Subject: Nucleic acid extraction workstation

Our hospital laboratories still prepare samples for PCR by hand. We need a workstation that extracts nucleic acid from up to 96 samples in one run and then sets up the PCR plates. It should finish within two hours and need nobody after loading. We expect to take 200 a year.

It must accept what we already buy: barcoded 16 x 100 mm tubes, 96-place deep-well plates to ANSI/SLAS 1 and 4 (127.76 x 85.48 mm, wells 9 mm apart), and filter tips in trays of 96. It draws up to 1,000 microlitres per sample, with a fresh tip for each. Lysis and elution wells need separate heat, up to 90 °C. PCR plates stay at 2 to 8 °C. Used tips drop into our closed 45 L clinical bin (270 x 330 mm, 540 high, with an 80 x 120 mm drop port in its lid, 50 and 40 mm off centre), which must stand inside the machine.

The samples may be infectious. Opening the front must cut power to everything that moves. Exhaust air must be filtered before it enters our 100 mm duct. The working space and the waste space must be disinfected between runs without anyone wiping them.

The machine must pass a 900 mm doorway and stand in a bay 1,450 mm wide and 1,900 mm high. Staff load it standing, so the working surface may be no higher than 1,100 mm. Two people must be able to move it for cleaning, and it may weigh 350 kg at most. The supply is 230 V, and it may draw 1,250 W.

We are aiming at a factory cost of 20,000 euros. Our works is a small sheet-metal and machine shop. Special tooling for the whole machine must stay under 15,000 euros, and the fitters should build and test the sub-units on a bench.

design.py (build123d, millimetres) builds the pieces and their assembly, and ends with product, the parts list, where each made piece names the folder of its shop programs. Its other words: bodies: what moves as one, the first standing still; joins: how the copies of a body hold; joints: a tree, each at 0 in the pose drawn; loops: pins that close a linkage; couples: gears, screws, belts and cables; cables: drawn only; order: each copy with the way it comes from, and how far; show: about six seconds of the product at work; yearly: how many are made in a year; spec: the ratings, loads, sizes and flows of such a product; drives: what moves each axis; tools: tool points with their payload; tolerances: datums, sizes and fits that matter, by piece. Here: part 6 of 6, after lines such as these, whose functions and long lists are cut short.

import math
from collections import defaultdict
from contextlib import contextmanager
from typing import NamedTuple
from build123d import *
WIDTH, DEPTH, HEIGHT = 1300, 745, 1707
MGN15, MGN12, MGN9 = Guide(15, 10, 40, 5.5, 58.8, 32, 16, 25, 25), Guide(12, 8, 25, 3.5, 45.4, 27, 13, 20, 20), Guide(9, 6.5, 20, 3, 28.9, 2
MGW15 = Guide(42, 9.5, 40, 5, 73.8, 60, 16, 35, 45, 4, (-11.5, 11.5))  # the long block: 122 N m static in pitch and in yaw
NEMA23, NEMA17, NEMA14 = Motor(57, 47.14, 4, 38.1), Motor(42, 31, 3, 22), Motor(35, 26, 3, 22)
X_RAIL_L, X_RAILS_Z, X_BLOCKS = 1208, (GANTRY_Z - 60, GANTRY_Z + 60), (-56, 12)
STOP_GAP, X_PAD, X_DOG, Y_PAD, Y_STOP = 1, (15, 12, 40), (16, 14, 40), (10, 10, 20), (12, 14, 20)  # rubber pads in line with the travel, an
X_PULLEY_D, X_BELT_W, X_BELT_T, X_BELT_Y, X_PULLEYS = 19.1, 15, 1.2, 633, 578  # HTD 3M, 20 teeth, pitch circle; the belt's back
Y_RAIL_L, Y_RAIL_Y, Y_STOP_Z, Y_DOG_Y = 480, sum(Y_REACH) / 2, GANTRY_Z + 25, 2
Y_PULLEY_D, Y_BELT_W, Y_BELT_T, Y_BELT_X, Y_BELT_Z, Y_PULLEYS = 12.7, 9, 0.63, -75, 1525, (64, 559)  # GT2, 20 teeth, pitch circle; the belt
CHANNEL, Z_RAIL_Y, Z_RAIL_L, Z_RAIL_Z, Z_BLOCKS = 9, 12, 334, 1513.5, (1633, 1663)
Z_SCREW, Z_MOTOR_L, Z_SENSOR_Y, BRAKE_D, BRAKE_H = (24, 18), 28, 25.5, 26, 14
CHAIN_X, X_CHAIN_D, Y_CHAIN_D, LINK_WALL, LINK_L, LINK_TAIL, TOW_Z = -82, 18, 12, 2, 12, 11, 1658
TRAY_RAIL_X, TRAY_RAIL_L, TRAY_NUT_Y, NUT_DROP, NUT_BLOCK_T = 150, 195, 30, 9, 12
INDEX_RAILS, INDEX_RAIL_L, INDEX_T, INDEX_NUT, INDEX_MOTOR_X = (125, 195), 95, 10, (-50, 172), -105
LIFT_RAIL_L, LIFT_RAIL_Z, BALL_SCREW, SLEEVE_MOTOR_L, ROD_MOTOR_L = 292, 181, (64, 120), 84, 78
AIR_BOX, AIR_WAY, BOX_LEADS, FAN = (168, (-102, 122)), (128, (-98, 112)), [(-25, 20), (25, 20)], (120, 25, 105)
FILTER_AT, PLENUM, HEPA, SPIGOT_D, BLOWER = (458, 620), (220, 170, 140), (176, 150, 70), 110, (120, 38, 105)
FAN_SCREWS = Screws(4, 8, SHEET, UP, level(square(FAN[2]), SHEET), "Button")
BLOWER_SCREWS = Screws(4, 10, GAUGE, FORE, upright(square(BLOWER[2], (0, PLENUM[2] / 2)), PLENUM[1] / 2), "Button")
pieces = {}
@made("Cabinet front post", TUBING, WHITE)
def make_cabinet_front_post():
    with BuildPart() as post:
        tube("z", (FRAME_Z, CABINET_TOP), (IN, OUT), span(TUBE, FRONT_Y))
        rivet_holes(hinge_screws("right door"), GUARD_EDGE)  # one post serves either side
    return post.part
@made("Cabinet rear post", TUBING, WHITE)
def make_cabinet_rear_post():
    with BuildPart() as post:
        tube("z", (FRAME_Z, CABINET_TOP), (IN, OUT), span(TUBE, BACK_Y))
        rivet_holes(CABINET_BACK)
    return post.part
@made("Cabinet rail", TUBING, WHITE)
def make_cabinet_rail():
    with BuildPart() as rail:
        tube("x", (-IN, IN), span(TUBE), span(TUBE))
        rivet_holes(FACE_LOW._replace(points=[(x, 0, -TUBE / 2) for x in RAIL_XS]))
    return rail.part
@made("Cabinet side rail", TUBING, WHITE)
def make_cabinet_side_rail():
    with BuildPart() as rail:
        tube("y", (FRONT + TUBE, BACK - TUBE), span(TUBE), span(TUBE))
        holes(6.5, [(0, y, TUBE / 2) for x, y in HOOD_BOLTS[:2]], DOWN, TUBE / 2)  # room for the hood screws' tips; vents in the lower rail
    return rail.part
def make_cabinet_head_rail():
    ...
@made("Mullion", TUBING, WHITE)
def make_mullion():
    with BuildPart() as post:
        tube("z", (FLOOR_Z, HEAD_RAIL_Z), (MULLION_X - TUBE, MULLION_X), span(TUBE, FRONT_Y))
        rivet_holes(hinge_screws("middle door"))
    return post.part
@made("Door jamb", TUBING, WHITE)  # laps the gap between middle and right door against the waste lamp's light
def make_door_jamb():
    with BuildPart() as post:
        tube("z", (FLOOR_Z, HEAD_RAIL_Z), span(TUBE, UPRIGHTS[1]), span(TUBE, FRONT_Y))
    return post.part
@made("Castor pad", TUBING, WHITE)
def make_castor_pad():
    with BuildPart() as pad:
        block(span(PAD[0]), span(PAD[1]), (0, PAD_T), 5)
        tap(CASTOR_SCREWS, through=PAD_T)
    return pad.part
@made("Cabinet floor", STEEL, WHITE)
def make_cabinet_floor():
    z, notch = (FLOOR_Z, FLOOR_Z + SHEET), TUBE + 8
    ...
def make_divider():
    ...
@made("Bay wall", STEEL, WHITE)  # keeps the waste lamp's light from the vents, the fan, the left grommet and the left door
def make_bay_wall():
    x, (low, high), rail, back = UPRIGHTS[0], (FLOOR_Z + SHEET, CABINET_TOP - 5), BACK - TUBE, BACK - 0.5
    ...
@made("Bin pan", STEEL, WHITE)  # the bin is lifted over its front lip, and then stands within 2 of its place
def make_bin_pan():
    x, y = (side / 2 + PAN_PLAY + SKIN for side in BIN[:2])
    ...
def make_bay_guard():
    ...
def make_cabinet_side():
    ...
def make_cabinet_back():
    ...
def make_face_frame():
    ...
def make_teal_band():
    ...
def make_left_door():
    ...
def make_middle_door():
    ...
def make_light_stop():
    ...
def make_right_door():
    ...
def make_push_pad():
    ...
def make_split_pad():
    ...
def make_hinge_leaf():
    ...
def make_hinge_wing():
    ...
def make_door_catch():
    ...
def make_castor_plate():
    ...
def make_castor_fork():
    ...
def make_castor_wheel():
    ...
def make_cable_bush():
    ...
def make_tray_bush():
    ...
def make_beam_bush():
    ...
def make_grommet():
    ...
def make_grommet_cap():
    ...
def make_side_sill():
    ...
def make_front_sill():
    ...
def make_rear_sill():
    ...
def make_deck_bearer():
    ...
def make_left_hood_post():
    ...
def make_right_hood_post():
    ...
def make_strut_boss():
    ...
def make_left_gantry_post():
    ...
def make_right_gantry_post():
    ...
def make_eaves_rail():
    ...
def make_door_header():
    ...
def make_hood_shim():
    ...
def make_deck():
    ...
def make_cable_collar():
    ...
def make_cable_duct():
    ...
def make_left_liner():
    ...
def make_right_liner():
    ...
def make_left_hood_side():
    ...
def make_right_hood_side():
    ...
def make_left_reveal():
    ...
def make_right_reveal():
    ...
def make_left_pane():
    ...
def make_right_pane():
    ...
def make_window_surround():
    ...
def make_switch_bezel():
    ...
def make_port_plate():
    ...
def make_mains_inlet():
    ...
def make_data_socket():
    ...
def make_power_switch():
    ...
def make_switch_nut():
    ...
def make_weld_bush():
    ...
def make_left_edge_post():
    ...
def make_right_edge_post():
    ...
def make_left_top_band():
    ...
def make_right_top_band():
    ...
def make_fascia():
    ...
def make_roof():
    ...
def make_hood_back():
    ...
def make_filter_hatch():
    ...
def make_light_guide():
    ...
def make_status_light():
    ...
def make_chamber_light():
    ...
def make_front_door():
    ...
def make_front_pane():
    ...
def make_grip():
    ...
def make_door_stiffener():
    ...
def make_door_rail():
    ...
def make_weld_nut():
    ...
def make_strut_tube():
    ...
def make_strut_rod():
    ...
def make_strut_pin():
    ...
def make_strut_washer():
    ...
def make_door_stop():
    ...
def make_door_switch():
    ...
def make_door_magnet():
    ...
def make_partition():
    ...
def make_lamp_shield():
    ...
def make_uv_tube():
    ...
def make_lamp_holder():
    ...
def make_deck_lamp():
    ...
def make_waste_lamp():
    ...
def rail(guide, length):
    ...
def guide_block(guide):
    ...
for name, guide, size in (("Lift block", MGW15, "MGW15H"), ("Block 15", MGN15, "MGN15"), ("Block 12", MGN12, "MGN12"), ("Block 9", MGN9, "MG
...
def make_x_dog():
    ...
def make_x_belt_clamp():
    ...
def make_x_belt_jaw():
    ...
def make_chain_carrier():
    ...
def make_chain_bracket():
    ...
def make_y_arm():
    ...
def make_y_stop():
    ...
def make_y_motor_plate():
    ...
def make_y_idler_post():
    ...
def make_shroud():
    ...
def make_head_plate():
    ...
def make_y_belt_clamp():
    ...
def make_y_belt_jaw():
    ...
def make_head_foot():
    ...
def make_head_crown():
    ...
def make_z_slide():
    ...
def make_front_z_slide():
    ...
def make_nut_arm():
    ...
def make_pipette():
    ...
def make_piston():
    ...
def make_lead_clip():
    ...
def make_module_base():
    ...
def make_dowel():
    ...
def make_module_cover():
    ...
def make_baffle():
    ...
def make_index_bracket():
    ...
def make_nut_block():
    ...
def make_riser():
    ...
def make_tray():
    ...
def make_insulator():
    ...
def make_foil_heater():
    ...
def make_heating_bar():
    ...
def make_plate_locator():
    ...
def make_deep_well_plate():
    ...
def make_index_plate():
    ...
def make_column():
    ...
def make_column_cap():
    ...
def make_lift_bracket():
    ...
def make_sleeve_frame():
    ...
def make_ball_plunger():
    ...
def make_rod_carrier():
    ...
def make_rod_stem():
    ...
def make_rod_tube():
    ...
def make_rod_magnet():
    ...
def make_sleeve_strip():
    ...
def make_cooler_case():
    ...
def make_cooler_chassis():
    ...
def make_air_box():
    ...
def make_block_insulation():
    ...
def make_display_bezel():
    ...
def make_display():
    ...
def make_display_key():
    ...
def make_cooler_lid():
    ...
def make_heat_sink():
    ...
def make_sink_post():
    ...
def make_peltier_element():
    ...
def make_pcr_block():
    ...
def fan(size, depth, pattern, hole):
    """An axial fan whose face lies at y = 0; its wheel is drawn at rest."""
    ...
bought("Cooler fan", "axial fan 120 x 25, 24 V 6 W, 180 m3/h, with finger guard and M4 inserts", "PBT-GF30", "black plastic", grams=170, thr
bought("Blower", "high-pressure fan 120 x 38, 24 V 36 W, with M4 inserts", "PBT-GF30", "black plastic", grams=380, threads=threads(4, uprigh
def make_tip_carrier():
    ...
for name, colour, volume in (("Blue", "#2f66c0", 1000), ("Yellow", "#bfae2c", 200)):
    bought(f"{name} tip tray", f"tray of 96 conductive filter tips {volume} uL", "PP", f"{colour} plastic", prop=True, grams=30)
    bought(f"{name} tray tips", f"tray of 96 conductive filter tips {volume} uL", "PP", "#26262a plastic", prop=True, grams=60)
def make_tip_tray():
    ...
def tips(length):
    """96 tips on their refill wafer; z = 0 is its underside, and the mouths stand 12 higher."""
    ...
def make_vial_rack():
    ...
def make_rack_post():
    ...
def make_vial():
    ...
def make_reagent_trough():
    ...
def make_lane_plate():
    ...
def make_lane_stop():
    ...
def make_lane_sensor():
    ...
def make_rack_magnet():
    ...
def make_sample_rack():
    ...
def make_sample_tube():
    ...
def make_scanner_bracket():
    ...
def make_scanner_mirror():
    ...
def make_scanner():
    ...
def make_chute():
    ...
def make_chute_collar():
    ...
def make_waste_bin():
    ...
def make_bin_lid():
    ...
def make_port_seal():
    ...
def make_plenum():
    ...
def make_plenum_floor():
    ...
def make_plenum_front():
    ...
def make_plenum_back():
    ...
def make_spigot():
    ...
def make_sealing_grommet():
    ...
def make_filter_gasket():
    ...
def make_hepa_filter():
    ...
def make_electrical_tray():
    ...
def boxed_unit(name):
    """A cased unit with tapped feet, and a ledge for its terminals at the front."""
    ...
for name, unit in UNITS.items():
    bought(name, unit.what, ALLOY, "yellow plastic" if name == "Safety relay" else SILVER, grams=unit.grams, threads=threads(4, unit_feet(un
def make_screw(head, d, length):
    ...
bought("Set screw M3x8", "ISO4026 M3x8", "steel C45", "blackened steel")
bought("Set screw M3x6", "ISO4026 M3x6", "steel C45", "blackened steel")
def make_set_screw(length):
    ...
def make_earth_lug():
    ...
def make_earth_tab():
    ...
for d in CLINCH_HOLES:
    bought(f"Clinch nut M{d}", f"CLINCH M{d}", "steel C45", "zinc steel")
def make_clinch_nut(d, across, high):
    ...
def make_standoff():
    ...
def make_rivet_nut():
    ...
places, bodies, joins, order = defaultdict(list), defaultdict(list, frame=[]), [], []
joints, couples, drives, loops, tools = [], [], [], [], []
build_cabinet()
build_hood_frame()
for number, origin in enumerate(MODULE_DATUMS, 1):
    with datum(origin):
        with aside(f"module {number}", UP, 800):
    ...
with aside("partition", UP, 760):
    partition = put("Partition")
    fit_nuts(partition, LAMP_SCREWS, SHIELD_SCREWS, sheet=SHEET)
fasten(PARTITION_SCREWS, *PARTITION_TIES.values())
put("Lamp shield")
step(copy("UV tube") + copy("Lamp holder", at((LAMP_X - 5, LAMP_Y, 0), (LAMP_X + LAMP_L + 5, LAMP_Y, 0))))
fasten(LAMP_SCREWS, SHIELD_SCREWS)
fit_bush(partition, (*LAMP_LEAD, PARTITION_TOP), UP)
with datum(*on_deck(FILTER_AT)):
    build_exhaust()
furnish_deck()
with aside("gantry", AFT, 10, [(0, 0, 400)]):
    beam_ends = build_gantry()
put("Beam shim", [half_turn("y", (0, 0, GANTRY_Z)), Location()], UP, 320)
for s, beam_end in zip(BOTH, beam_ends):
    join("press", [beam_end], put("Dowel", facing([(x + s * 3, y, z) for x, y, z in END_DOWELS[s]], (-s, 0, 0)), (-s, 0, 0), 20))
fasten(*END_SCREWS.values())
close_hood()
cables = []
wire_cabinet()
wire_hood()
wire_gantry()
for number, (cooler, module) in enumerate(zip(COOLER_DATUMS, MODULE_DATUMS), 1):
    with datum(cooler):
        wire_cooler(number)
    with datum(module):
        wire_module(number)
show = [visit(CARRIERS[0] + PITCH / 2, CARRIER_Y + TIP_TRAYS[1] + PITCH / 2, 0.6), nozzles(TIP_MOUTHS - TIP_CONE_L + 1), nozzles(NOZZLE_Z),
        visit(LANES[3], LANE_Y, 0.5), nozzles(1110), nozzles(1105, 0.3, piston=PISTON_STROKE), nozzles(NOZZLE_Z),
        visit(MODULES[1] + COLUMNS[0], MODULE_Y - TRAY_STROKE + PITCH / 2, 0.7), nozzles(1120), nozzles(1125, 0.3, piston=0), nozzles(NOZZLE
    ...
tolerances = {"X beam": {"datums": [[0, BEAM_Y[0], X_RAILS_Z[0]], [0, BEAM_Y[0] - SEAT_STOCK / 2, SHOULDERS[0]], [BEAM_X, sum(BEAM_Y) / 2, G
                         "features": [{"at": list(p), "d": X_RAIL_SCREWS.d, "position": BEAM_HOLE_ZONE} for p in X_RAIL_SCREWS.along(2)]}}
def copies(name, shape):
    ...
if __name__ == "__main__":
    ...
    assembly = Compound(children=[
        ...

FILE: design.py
        *copies("Cabinet head rail", make_cabinet_head_rail()),  # Cabinet head rail
        *copies("Hood shim", make_hood_shim()),  # Hood shim
        *copies("Divider", make_divider()),  # Divider
        *copies("Clinch nut M3", make_clinch_nut(3, 6.3, 1.5)),  # Clinch nut M3
        *copies("Cabinet side", make_cabinet_side()),  # Cabinet side
        *copies("Earth tab", make_earth_tab()),  # Earth tab
        *copies("Rivet nut", make_rivet_nut()),  # Rivet nut
        *copies("Cable bush", make_cable_bush()),  # Cable bush
        *copies("Castor plate", make_castor_plate()),  # Castor plate
        *copies("Castor fork", make_castor_fork()),  # Castor fork
        *copies("Castor wheel", make_castor_wheel()),  # Castor wheel
        *copies("Grommet", make_grommet()),  # Grommet
        *copies("Grommet cap", make_grommet_cap()),  # Grommet cap
        *copies("Teal band", make_teal_band()),  # Teal band
        *copies("Door catch", make_door_catch()),  # Door catch
        *copies("Face frame", make_face_frame()),  # Face frame
        *copies("Waste lamp", make_waste_lamp()),  # Waste lamp
        *copies("Electrical tray", make_electrical_tray()),  # Electrical tray
        *copies("Motion supply", boxed_unit("Motion supply")),  # Motion supply
        *copies("Heat supply", boxed_unit("Heat supply")),  # Heat supply
        *copies("Logic supply", boxed_unit("Logic supply")),  # Logic supply
        *copies("Box PC", boxed_unit("Box PC")),  # Box PC
        *copies("Safety relay", boxed_unit("Safety relay")),  # Safety relay
        *copies("Heater relay", boxed_unit("Heater relay")),  # Heater relay
        *copies("Fuse block", boxed_unit("Fuse block")),  # Fuse block
        *copies("Mains filter", boxed_unit("Mains filter")),  # Mains filter
        *copies("Earth lug", make_earth_lug()),  # Earth lug
        *copies("Standoff", make_standoff()),  # Standoff
        *copies("Main board", make_main_board()),  # Main board
        *copies("Bay guard", make_bay_guard()),  # Bay guard
        *copies("Waste bin", make_waste_bin()),  # Waste bin
        *copies("Bin lid", make_bin_lid()),  # Bin lid
        *copies("Port seal", make_port_seal()),  # Port seal
        *copies("Left door", make_left_door()),  # Left door
        *copies("Hinge wing", make_hinge_wing()),  # Hinge wing
        *copies("Hinge leaf", make_hinge_leaf()),  # Hinge leaf
        *copies("Push pad", make_push_pad()),  # Push pad
        *copies("Split pad", make_split_pad()),  # Split pad
        *copies("Light stop", make_light_stop()),  # Light stop
        *copies("Middle door", make_middle_door()),  # Middle door
        *copies("Right door", make_right_door()),  # Right door
        *copies("Front sill", make_front_sill()),  # Front sill
        *copies("Side sill", make_side_sill()),  # Side sill
        *copies("Rear sill", make_rear_sill()),  # Rear sill
        *copies("Deck bearer", make_deck_bearer()),  # Deck bearer
        *copies("Left hood post", make_left_hood_post()),  # Left hood post
        *copies("Right hood post", make_right_hood_post()),  # Right hood post
        *copies("Strut boss", make_strut_boss()),  # Strut boss
        *copies("Left gantry post", make_left_gantry_post()),  # Left gantry post
        *copies("Right gantry post", make_right_gantry_post()),  # Right gantry post
        *copies("Door header", make_door_header()),  # Door header
        *copies("Eaves rail", make_eaves_rail()),  # Eaves rail
        *copies("Deck", make_deck()),  # Deck
        *copies("Dowel", make_dowel()),  # Dowel
        *copies("Cable collar", make_cable_collar()),  # Cable collar
        *copies("Left edge post", make_left_edge_post()),  # Left edge post
        *copies("Left top band", make_left_top_band()),  # Left top band
        *copies("Left liner", make_left_liner()),  # Left liner
        *copies("Left pane", make_left_pane()),  # Left pane
        *copies("Left hood side", make_left_hood_side()),  # Left hood side
        *copies("Weld bush", make_weld_bush()),  # Weld bush
        *copies("Left reveal", make_left_reveal()),  # Left reveal
        *copies("Right edge post", make_right_edge_post()),  # Right edge post
        *copies("Right top band", make_right_top_band()),  # Right top band
        *copies("Right liner", make_right_liner()),  # Right liner
        *copies("Right pane", make_right_pane()),  # Right pane
        *copies("Right hood side", make_right_hood_side()),  # Right hood side
        *copies("Right reveal", make_right_reveal()),  # Right reveal
        *copies("Port plate", make_port_plate()),  # Port plate
        *copies("Window surround", make_window_surround()),  # Window surround
        *copies("Switch bezel", make_switch_bezel()),  # Switch bezel
        *copies("Mains inlet", make_mains_inlet()),  # Mains inlet
        *copies("Data socket", make_data_socket()),  # Data socket
        *copies("Power switch", make_power_switch()),  # Power switch
        *copies("Switch nut", make_switch_nut()),  # Switch nut
        *copies("Cable duct", make_cable_duct()),  # Cable duct
        *copies("Module base", make_module_base()),  # Module base
        *copies("Tray rail", rail(MGN12, TRAY_RAIL_L)),  # Tray rail
        *copies("Block 12", guide_block(MGN12)),  # Block 12
        *copies("Buffer", make_buffer()),  # Buffer
        *copies("Home sensor", make_home_sensor()),  # Home sensor
        *copies("Riser", make_riser()),  # Riser
        *copies("Tray", make_tray()),  # Tray
        *copies("Tray bush", make_tray_bush()),  # Tray bush
        *copies("Nut block", make_nut_block()),  # Nut block
        *copies("Lead nut", make_lead_nut()),  # Lead nut
        *copies("Insulator", make_insulator()),  # Insulator
        *copies("Foil heater", make_foil_heater()),  # Foil heater
        *copies("Heating bar", make_heating_bar()),  # Heating bar
        *copies("Plate locator", make_plate_locator()),  # Plate locator
        *copies("Baffle", make_baffle()),  # Baffle
        *copies("Feed motor", stator(NEMA17, 40, 8)),  # Feed motor
        *copies("Tray screw", rotor(NEMA17, 8, 185)),  # Tray screw
        *copies("Axis board", make_axis_board()),  # Axis board
        *copies("Index rail", rail(MGN12, INDEX_RAIL_L)),  # Index rail
        *copies("Index plate", make_index_plate()),  # Index plate
        *copies("Inner ring 688", bearing_ring(688, outer=False)),  # Inner ring 688
        *copies("Outer ring 688", bearing_ring(688, outer=True)),  # Outer ring 688
        *copies("Column", make_column()),  # Column
        *copies("Lift rail", rail(MGW15, LIFT_RAIL_L)),  # Lift rail
        *copies("Lift block", guide_block(MGW15)),  # Lift block
        *copies("Block 15", guide_block(MGN15)),  # Block 15
        *copies("Sleeve frame", make_sleeve_frame()),  # Sleeve frame
        *copies("Lift bracket", make_lift_bracket()),  # Lift bracket
        *copies("Sleeve nut", make_ball_nut()),  # Sleeve nut
        *copies("Ball plunger", make_ball_plunger()),  # Ball plunger
        *copies("Sleeve strip", make_sleeve_strip()),  # Sleeve strip
        *copies("Rod carrier", make_rod_carrier()),  # Rod carrier
        *copies("Rod nut", make_ball_nut()),  # Rod nut
        *copies("Rod stem", make_rod_stem()),  # Rod stem
        *copies("Rod tube", make_rod_tube()),  # Rod tube
        *copies("Rod magnet", make_rod_magnet()),  # Rod magnet
        *copies("Column cap", make_column_cap()),  # Column cap

        *copies("Sleeve motor", stator(NEMA23, SLEEVE_MOTOR_L, 12)),  # Sleeve motor
        *copies("Sleeve screw", rotor(NEMA23, 12, LIFT_SCREW_L, (8, 7))),  # Sleeve screw
        *copies("Rod motor", stator(NEMA17, ROD_MOTOR_L, 12)),  # Rod motor
        *copies("Rod screw", rotor(NEMA17, 12, LIFT_SCREW_L, (8, 7))),  # Rod screw
        *copies("Index bracket", make_index_bracket()),  # Index bracket
        *copies("Index screw", rotor(NEMA17, 8, 90)),  # Index screw
        *copies("Deep-well plate", make_deep_well_plate()),  # Deep-well plate
        *copies("Module cover", make_module_cover()),  # Module cover
        *copies("Partition", make_partition()),  # Partition
        *copies("Lamp shield", make_lamp_shield()),  # Lamp shield
        *copies("UV tube", make_uv_tube()),  # UV tube
        *copies("Lamp holder", make_lamp_holder()),  # Lamp holder
        *copies("Plenum floor", make_plenum_floor()),  # Plenum floor
        *copies("Plenum", make_plenum()),  # Plenum
        *copies("Plenum front", make_plenum_front()),  # Plenum front
        *copies("Plenum back", make_plenum_back()),  # Plenum back
        *copies("Spigot", make_spigot()),  # Spigot
        *copies("Sealing grommet", make_sealing_grommet()),  # Sealing grommet
        *copies("Blower", fan(*BLOWER, BLOWER_SCREWS.d)),  # Blower
        *copies("HEPA filter", make_hepa_filter()),  # HEPA filter
        *copies("Filter gasket", make_filter_gasket()),  # Filter gasket
        *copies("Cooler chassis", make_cooler_chassis()),  # Cooler chassis
        *copies("Cooler fan", fan(*FAN, FAN_SCREWS.d)),  # Cooler fan
        *copies("Sink post", make_sink_post()),  # Sink post
        *copies("Heat sink", make_heat_sink()),  # Heat sink
        *copies("Air box", make_air_box()),  # Air box
        *copies("Block insulation", make_block_insulation()),  # Block insulation
        *copies("Peltier element", make_peltier_element()),  # Peltier element
        *copies("PCR block", make_pcr_block()),  # PCR block
        *copies("Cooler case", make_cooler_case()),  # Cooler case
        *copies("Display bezel", make_display_bezel()),  # Display bezel
        *copies("Display", make_display()),  # Display
        *copies("Display key", make_display_key()),  # Display key
        *copies("Cooler lid", make_cooler_lid()),  # Cooler lid
        *copies("Chute", make_chute()),  # Chute
        *copies("Chute collar", make_chute_collar()),  # Chute collar
        *copies("Rack post", make_rack_post()),  # Rack post
        *copies("Vial rack", make_vial_rack()),  # Vial rack
        *copies("Vial", make_vial()),  # Vial
        *copies("Reagent trough", make_reagent_trough()),  # Reagent trough
        *copies("Tip carrier", make_tip_carrier()),  # Tip carrier
        *copies("Blue tip tray", make_tip_tray()),  # Blue tip tray
        *copies("Blue tray tips", tips(96)),  # Blue tray tips
        *copies("Yellow tip tray", make_tip_tray()),  # Yellow tip tray
        *copies("Yellow tray tips", tips(58)),  # Yellow tray tips
        *copies("Lane plate", make_lane_plate()),  # Lane plate
        *copies("Lane stop", make_lane_stop()),  # Lane stop
        *copies("Lane sensor", make_lane_sensor()),  # Lane sensor
        *copies("Sample rack", make_sample_rack()),  # Sample rack
        *copies("Rack magnet", make_rack_magnet()),  # Rack magnet
        *copies("Sample tube", make_sample_tube()),  # Sample tube
        *copies("Scanner bracket", make_scanner_bracket()),  # Scanner bracket
        *copies("Scanner mirror", make_scanner_mirror()),  # Scanner mirror
        *copies("Scanner", make_scanner()),  # Scanner
        *copies("X beam", make_x_beam()),  # X beam
        *copies("Beam bush", make_beam_bush()),  # Beam bush
        *copies("X rail", rail(MGN15, X_RAIL_L)),  # X rail
        *copies("Beam end", make_beam_end()),  # Beam end
        *copies("X stop pad", rubber_pad(X_PAD)),  # X stop pad
        *copies("X idler plate", make_x_idler_plate()),  # X idler plate
        *copies("X motor plate", make_x_motor_plate()),  # X motor plate
        *copies("Chain trough", make_chain_trough()),  # Chain trough
        *copies("X chain end", chain_link(X_CHAIN_D)),  # X chain end
        *copies("Carriage", make_carriage()),  # Carriage
        *copies("Y arm", make_y_arm()),  # Y arm
        *copies("X dog", make_x_dog()),  # X dog
        *copies("X belt clamp", make_x_belt_clamp()),  # X belt clamp
        *copies("X motor", stator(NEMA23, 80, 8)),  # X motor
        *copies("X rotor", rotor(NEMA23, 8, 30, flat=True)),  # X rotor
        *copies("X pulley", belt_wheel(X_PULLEY_D, X_BELT_W, 24, 8, 7)),  # X pulley
        *copies("X idler", belt_wheel(X_PULLEY_D, X_BELT_W, 24, 5.06, 0)),  # X idler
        *copies("X idler stud", idler_stud(8, X_BELT_W)),  # X idler stud
        *copies("X belt", belt(2 * X_PULLEYS, X_PULLEY_D, X_BELT_W, X_BELT_T)),  # X belt
        *copies("X belt jaw", make_x_belt_jaw()),  # X belt jaw
        *copies("Y rail", rail(MGN12, Y_RAIL_L)),  # Y rail
        *copies("Y stop", make_y_stop()),  # Y stop
        *copies("Y stop pad", rubber_pad(Y_PAD)),  # Y stop pad
        *copies("Y idler post", make_y_idler_post()),  # Y idler post
        *copies("Y motor plate", make_y_motor_plate()),  # Y motor plate
        *copies("Y motor", stator(NEMA17, 60, 5)),  # Y motor
        *copies("Y rotor", rotor(NEMA17, 5, 24, flat=True)),  # Y rotor
        *copies("Y pulley", belt_wheel(Y_PULLEY_D, Y_BELT_W, 16, 5, 6.5)),  # Y pulley
        *copies("Y idler", belt_wheel(Y_PULLEY_D, Y_BELT_W, 16, 5.06, 0)),  # Y idler
        *copies("Y idler stud", idler_stud(1, Y_BELT_W)),  # Y idler stud
        *copies("Y belt", belt(Y_PULLEYS[1] - Y_PULLEYS[0], Y_PULLEY_D, Y_BELT_W, Y_BELT_T)),  # Y belt
        *copies("Head plate", make_head_plate()),  # Head plate
        *copies("Y belt clamp", make_y_belt_clamp()),  # Y belt clamp
        *copies("Y belt jaw", make_y_belt_jaw()),  # Y belt jaw
        *copies("Z rail", rail(MGN9, Z_RAIL_L)),  # Z rail
        *copies("Board spacer", make_board_spacer()),  # Board spacer
        *copies("Chain bracket", make_chain_bracket()),  # Chain bracket
        *copies("Y chain end", chain_link(Y_CHAIN_D)),  # Y chain end
        *copies("Head foot", make_head_foot()),  # Head foot
        *copies("Inner ring 684", bearing_ring(684, outer=False)),  # Inner ring 684
        *copies("Outer ring 684", bearing_ring(684, outer=True)),  # Outer ring 684
        *copies("Brake hub", make_brake_hub()),  # Brake hub
        *copies("Z brake", make_z_brake()),  # Z brake
        *copies("Block 9", guide_block(MGN9)),  # Block 9
        *copies("Z slide", make_z_slide()),  # Z slide
        *copies("Front Z slide", make_front_z_slide()),  # Front Z slide
        *copies("Pipette", make_pipette()),  # Pipette
        *copies("Piston", make_piston()),  # Piston
        *copies("Lead clip", make_lead_clip()),  # Lead clip
        *copies("Nut arm", make_nut_arm()),  # Nut arm
        *copies("Z nut", make_z_nut()),  # Z nut
        *copies("Head crown", make_head_crown()),  # Head crown

        *copies("Z motor", stator(NEMA14, Z_MOTOR_L, 6)),  # Z motor
        *copies("Z screw", rotor(NEMA14, 6, Z_SCREW_L, (4, BRAKE_H + 6), flat=True)),  # Z screw
        *copies("Chain carrier", make_chain_carrier()),  # Chain carrier
        *copies("Shroud", make_shroud()),  # Shroud
        *copies("Beam shim", make_beam_shim()),  # Beam shim
        *copies("Chamber light", make_chamber_light()),  # Chamber light
        *copies("Deck lamp", make_deck_lamp()),  # Deck lamp
        *copies("Door stop", make_door_stop()),  # Door stop
        *copies("Door switch", make_door_switch()),  # Door switch
        *copies("Front door", make_front_door()),  # Front door
        *copies("Door stiffener", make_door_stiffener()),  # Door stiffener
        *copies("Weld nut", make_weld_nut()),  # Weld nut
        *copies("Door rail", make_door_rail()),  # Door rail
        *copies("Front pane", make_front_pane()),  # Front pane
        *copies("Door magnet", make_door_magnet()),  # Door magnet
        *copies("Grip", make_grip()),  # Grip
        *copies("Strut tube", make_strut_tube()),  # Strut tube
        *copies("Strut rod", make_strut_rod()),  # Strut rod
        *copies("Strut pin", make_strut_pin()),  # Strut pin
        *copies("Strut washer", make_strut_washer()),  # Strut washer
        *copies("Fascia", make_fascia()),  # Fascia
        *copies("Status light", make_status_light()),  # Status light
        *copies("Light guide", make_light_guide()),  # Light guide
        *copies("Roof", make_roof()),  # Roof
        *copies("Hood back", make_hood_back()),  # Hood back
        *copies("Filter hatch", make_filter_hatch()),  # Filter hatch
        *copies("Cabinet back", make_cabinet_back()),  # Cabinet back
        *copies("Set screw M3x8", make_set_screw(8)),  # Set screw M3x8
        *copies("Set screw M3x6", make_set_screw(6)),  # Set screw M3x6
        *copies("Button screw M3x6", make_screw("Button", 3, 6)),  # Button screw M3x6
        *copies("Button screw M3x8", make_screw("Button", 3, 8)),  # Button screw M3x8
        *copies("Button screw M3x10", make_screw("Button", 3, 10)),  # Button screw M3x10
        *copies("Button screw M3x12", make_screw("Button", 3, 12)),  # Button screw M3x12
        *copies("Button screw M4x6", make_screw("Button", 4, 6)),  # Button screw M4x6
        *copies("Button screw M4x8", make_screw("Button", 4, 8)),  # Button screw M4x8
        *copies("Button screw M4x10", make_screw("Button", 4, 10)),  # Button screw M4x10
        *copies("Button screw M4x12", make_screw("Button", 4, 12)),  # Button screw M4x12
        *copies("Button screw M8x12", make_screw("Button", 8, 12)),  # Button screw M8x12
        *copies("Cap screw M2.5x8", make_screw("Cap", 2.5, 8)),  # Cap screw M2.5x8
        *copies("Cap screw M2.5x12", make_screw("Cap", 2.5, 12)),  # Cap screw M2.5x12
        *copies("Cap screw M2.5x20", make_screw("Cap", 2.5, 20)),  # Cap screw M2.5x20
        *copies("Cap screw M3x8", make_screw("Cap", 3, 8)),  # Cap screw M3x8
        *copies("Cap screw M3x10", make_screw("Cap", 3, 10)),  # Cap screw M3x10
        *copies("Cap screw M3x12", make_screw("Cap", 3, 12)),  # Cap screw M3x12
        *copies("Cap screw M3x14", make_screw("Cap", 3, 14)),  # Cap screw M3x14
        *copies("Cap screw M3x16", make_screw("Cap", 3, 16)),  # Cap screw M3x16
        *copies("Cap screw M3x25", make_screw("Cap", 3, 25)),  # Cap screw M3x25
        *copies("Cap screw M4x10", make_screw("Cap", 4, 10)),  # Cap screw M4x10
        *copies("Cap screw M4x12", make_screw("Cap", 4, 12)),  # Cap screw M4x12
        *copies("Cap screw M4x14", make_screw("Cap", 4, 14)),  # Cap screw M4x14
        *copies("Cap screw M4x16", make_screw("Cap", 4, 16)),  # Cap screw M4x16
        *copies("Cap screw M4x20", make_screw("Cap", 4, 20)),  # Cap screw M4x20
        *copies("Cap screw M4x25", make_screw("Cap", 4, 25)),  # Cap screw M4x25
        *copies("Cap screw M4x30", make_screw("Cap", 4, 30)),  # Cap screw M4x30
        *copies("Cap screw M4x40", make_screw("Cap", 4, 40)),  # Cap screw M4x40
        *copies("Cap screw M5x10", make_screw("Cap", 5, 10)),  # Cap screw M5x10
        *copies("Cap screw M5x12", make_screw("Cap", 5, 12)),  # Cap screw M5x12
        *copies("Cap screw M5x16", make_screw("Cap", 5, 16)),  # Cap screw M5x16
        *copies("Cap screw M5x20", make_screw("Cap", 5, 20)),  # Cap screw M5x20
    ])


product = {
    "name": "Nucleic acid extraction workstation",
    "yearly": 200,
    "pieces": pieces,
    "bodies": bodies,
    "joins": joins,
    "joints": joints,
    "loops": loops,
    "couples": couples,
    "drives": drives,
    "tools": tools,
    "cables": cables,
    "order": order,
    "show": show,
    "tolerances": tolerances,
    "spec": {"size": [WIDTH, DEPTH, HEIGHT], "grams": 290000, "volts": 230, "watts": 1250,
             "hot": {f"{piece}-{k + 1}": degrees for piece, degrees in (("Foil heater", 110), ("Peltier element", 50)) for k in range(len(places[piece]))}},
}
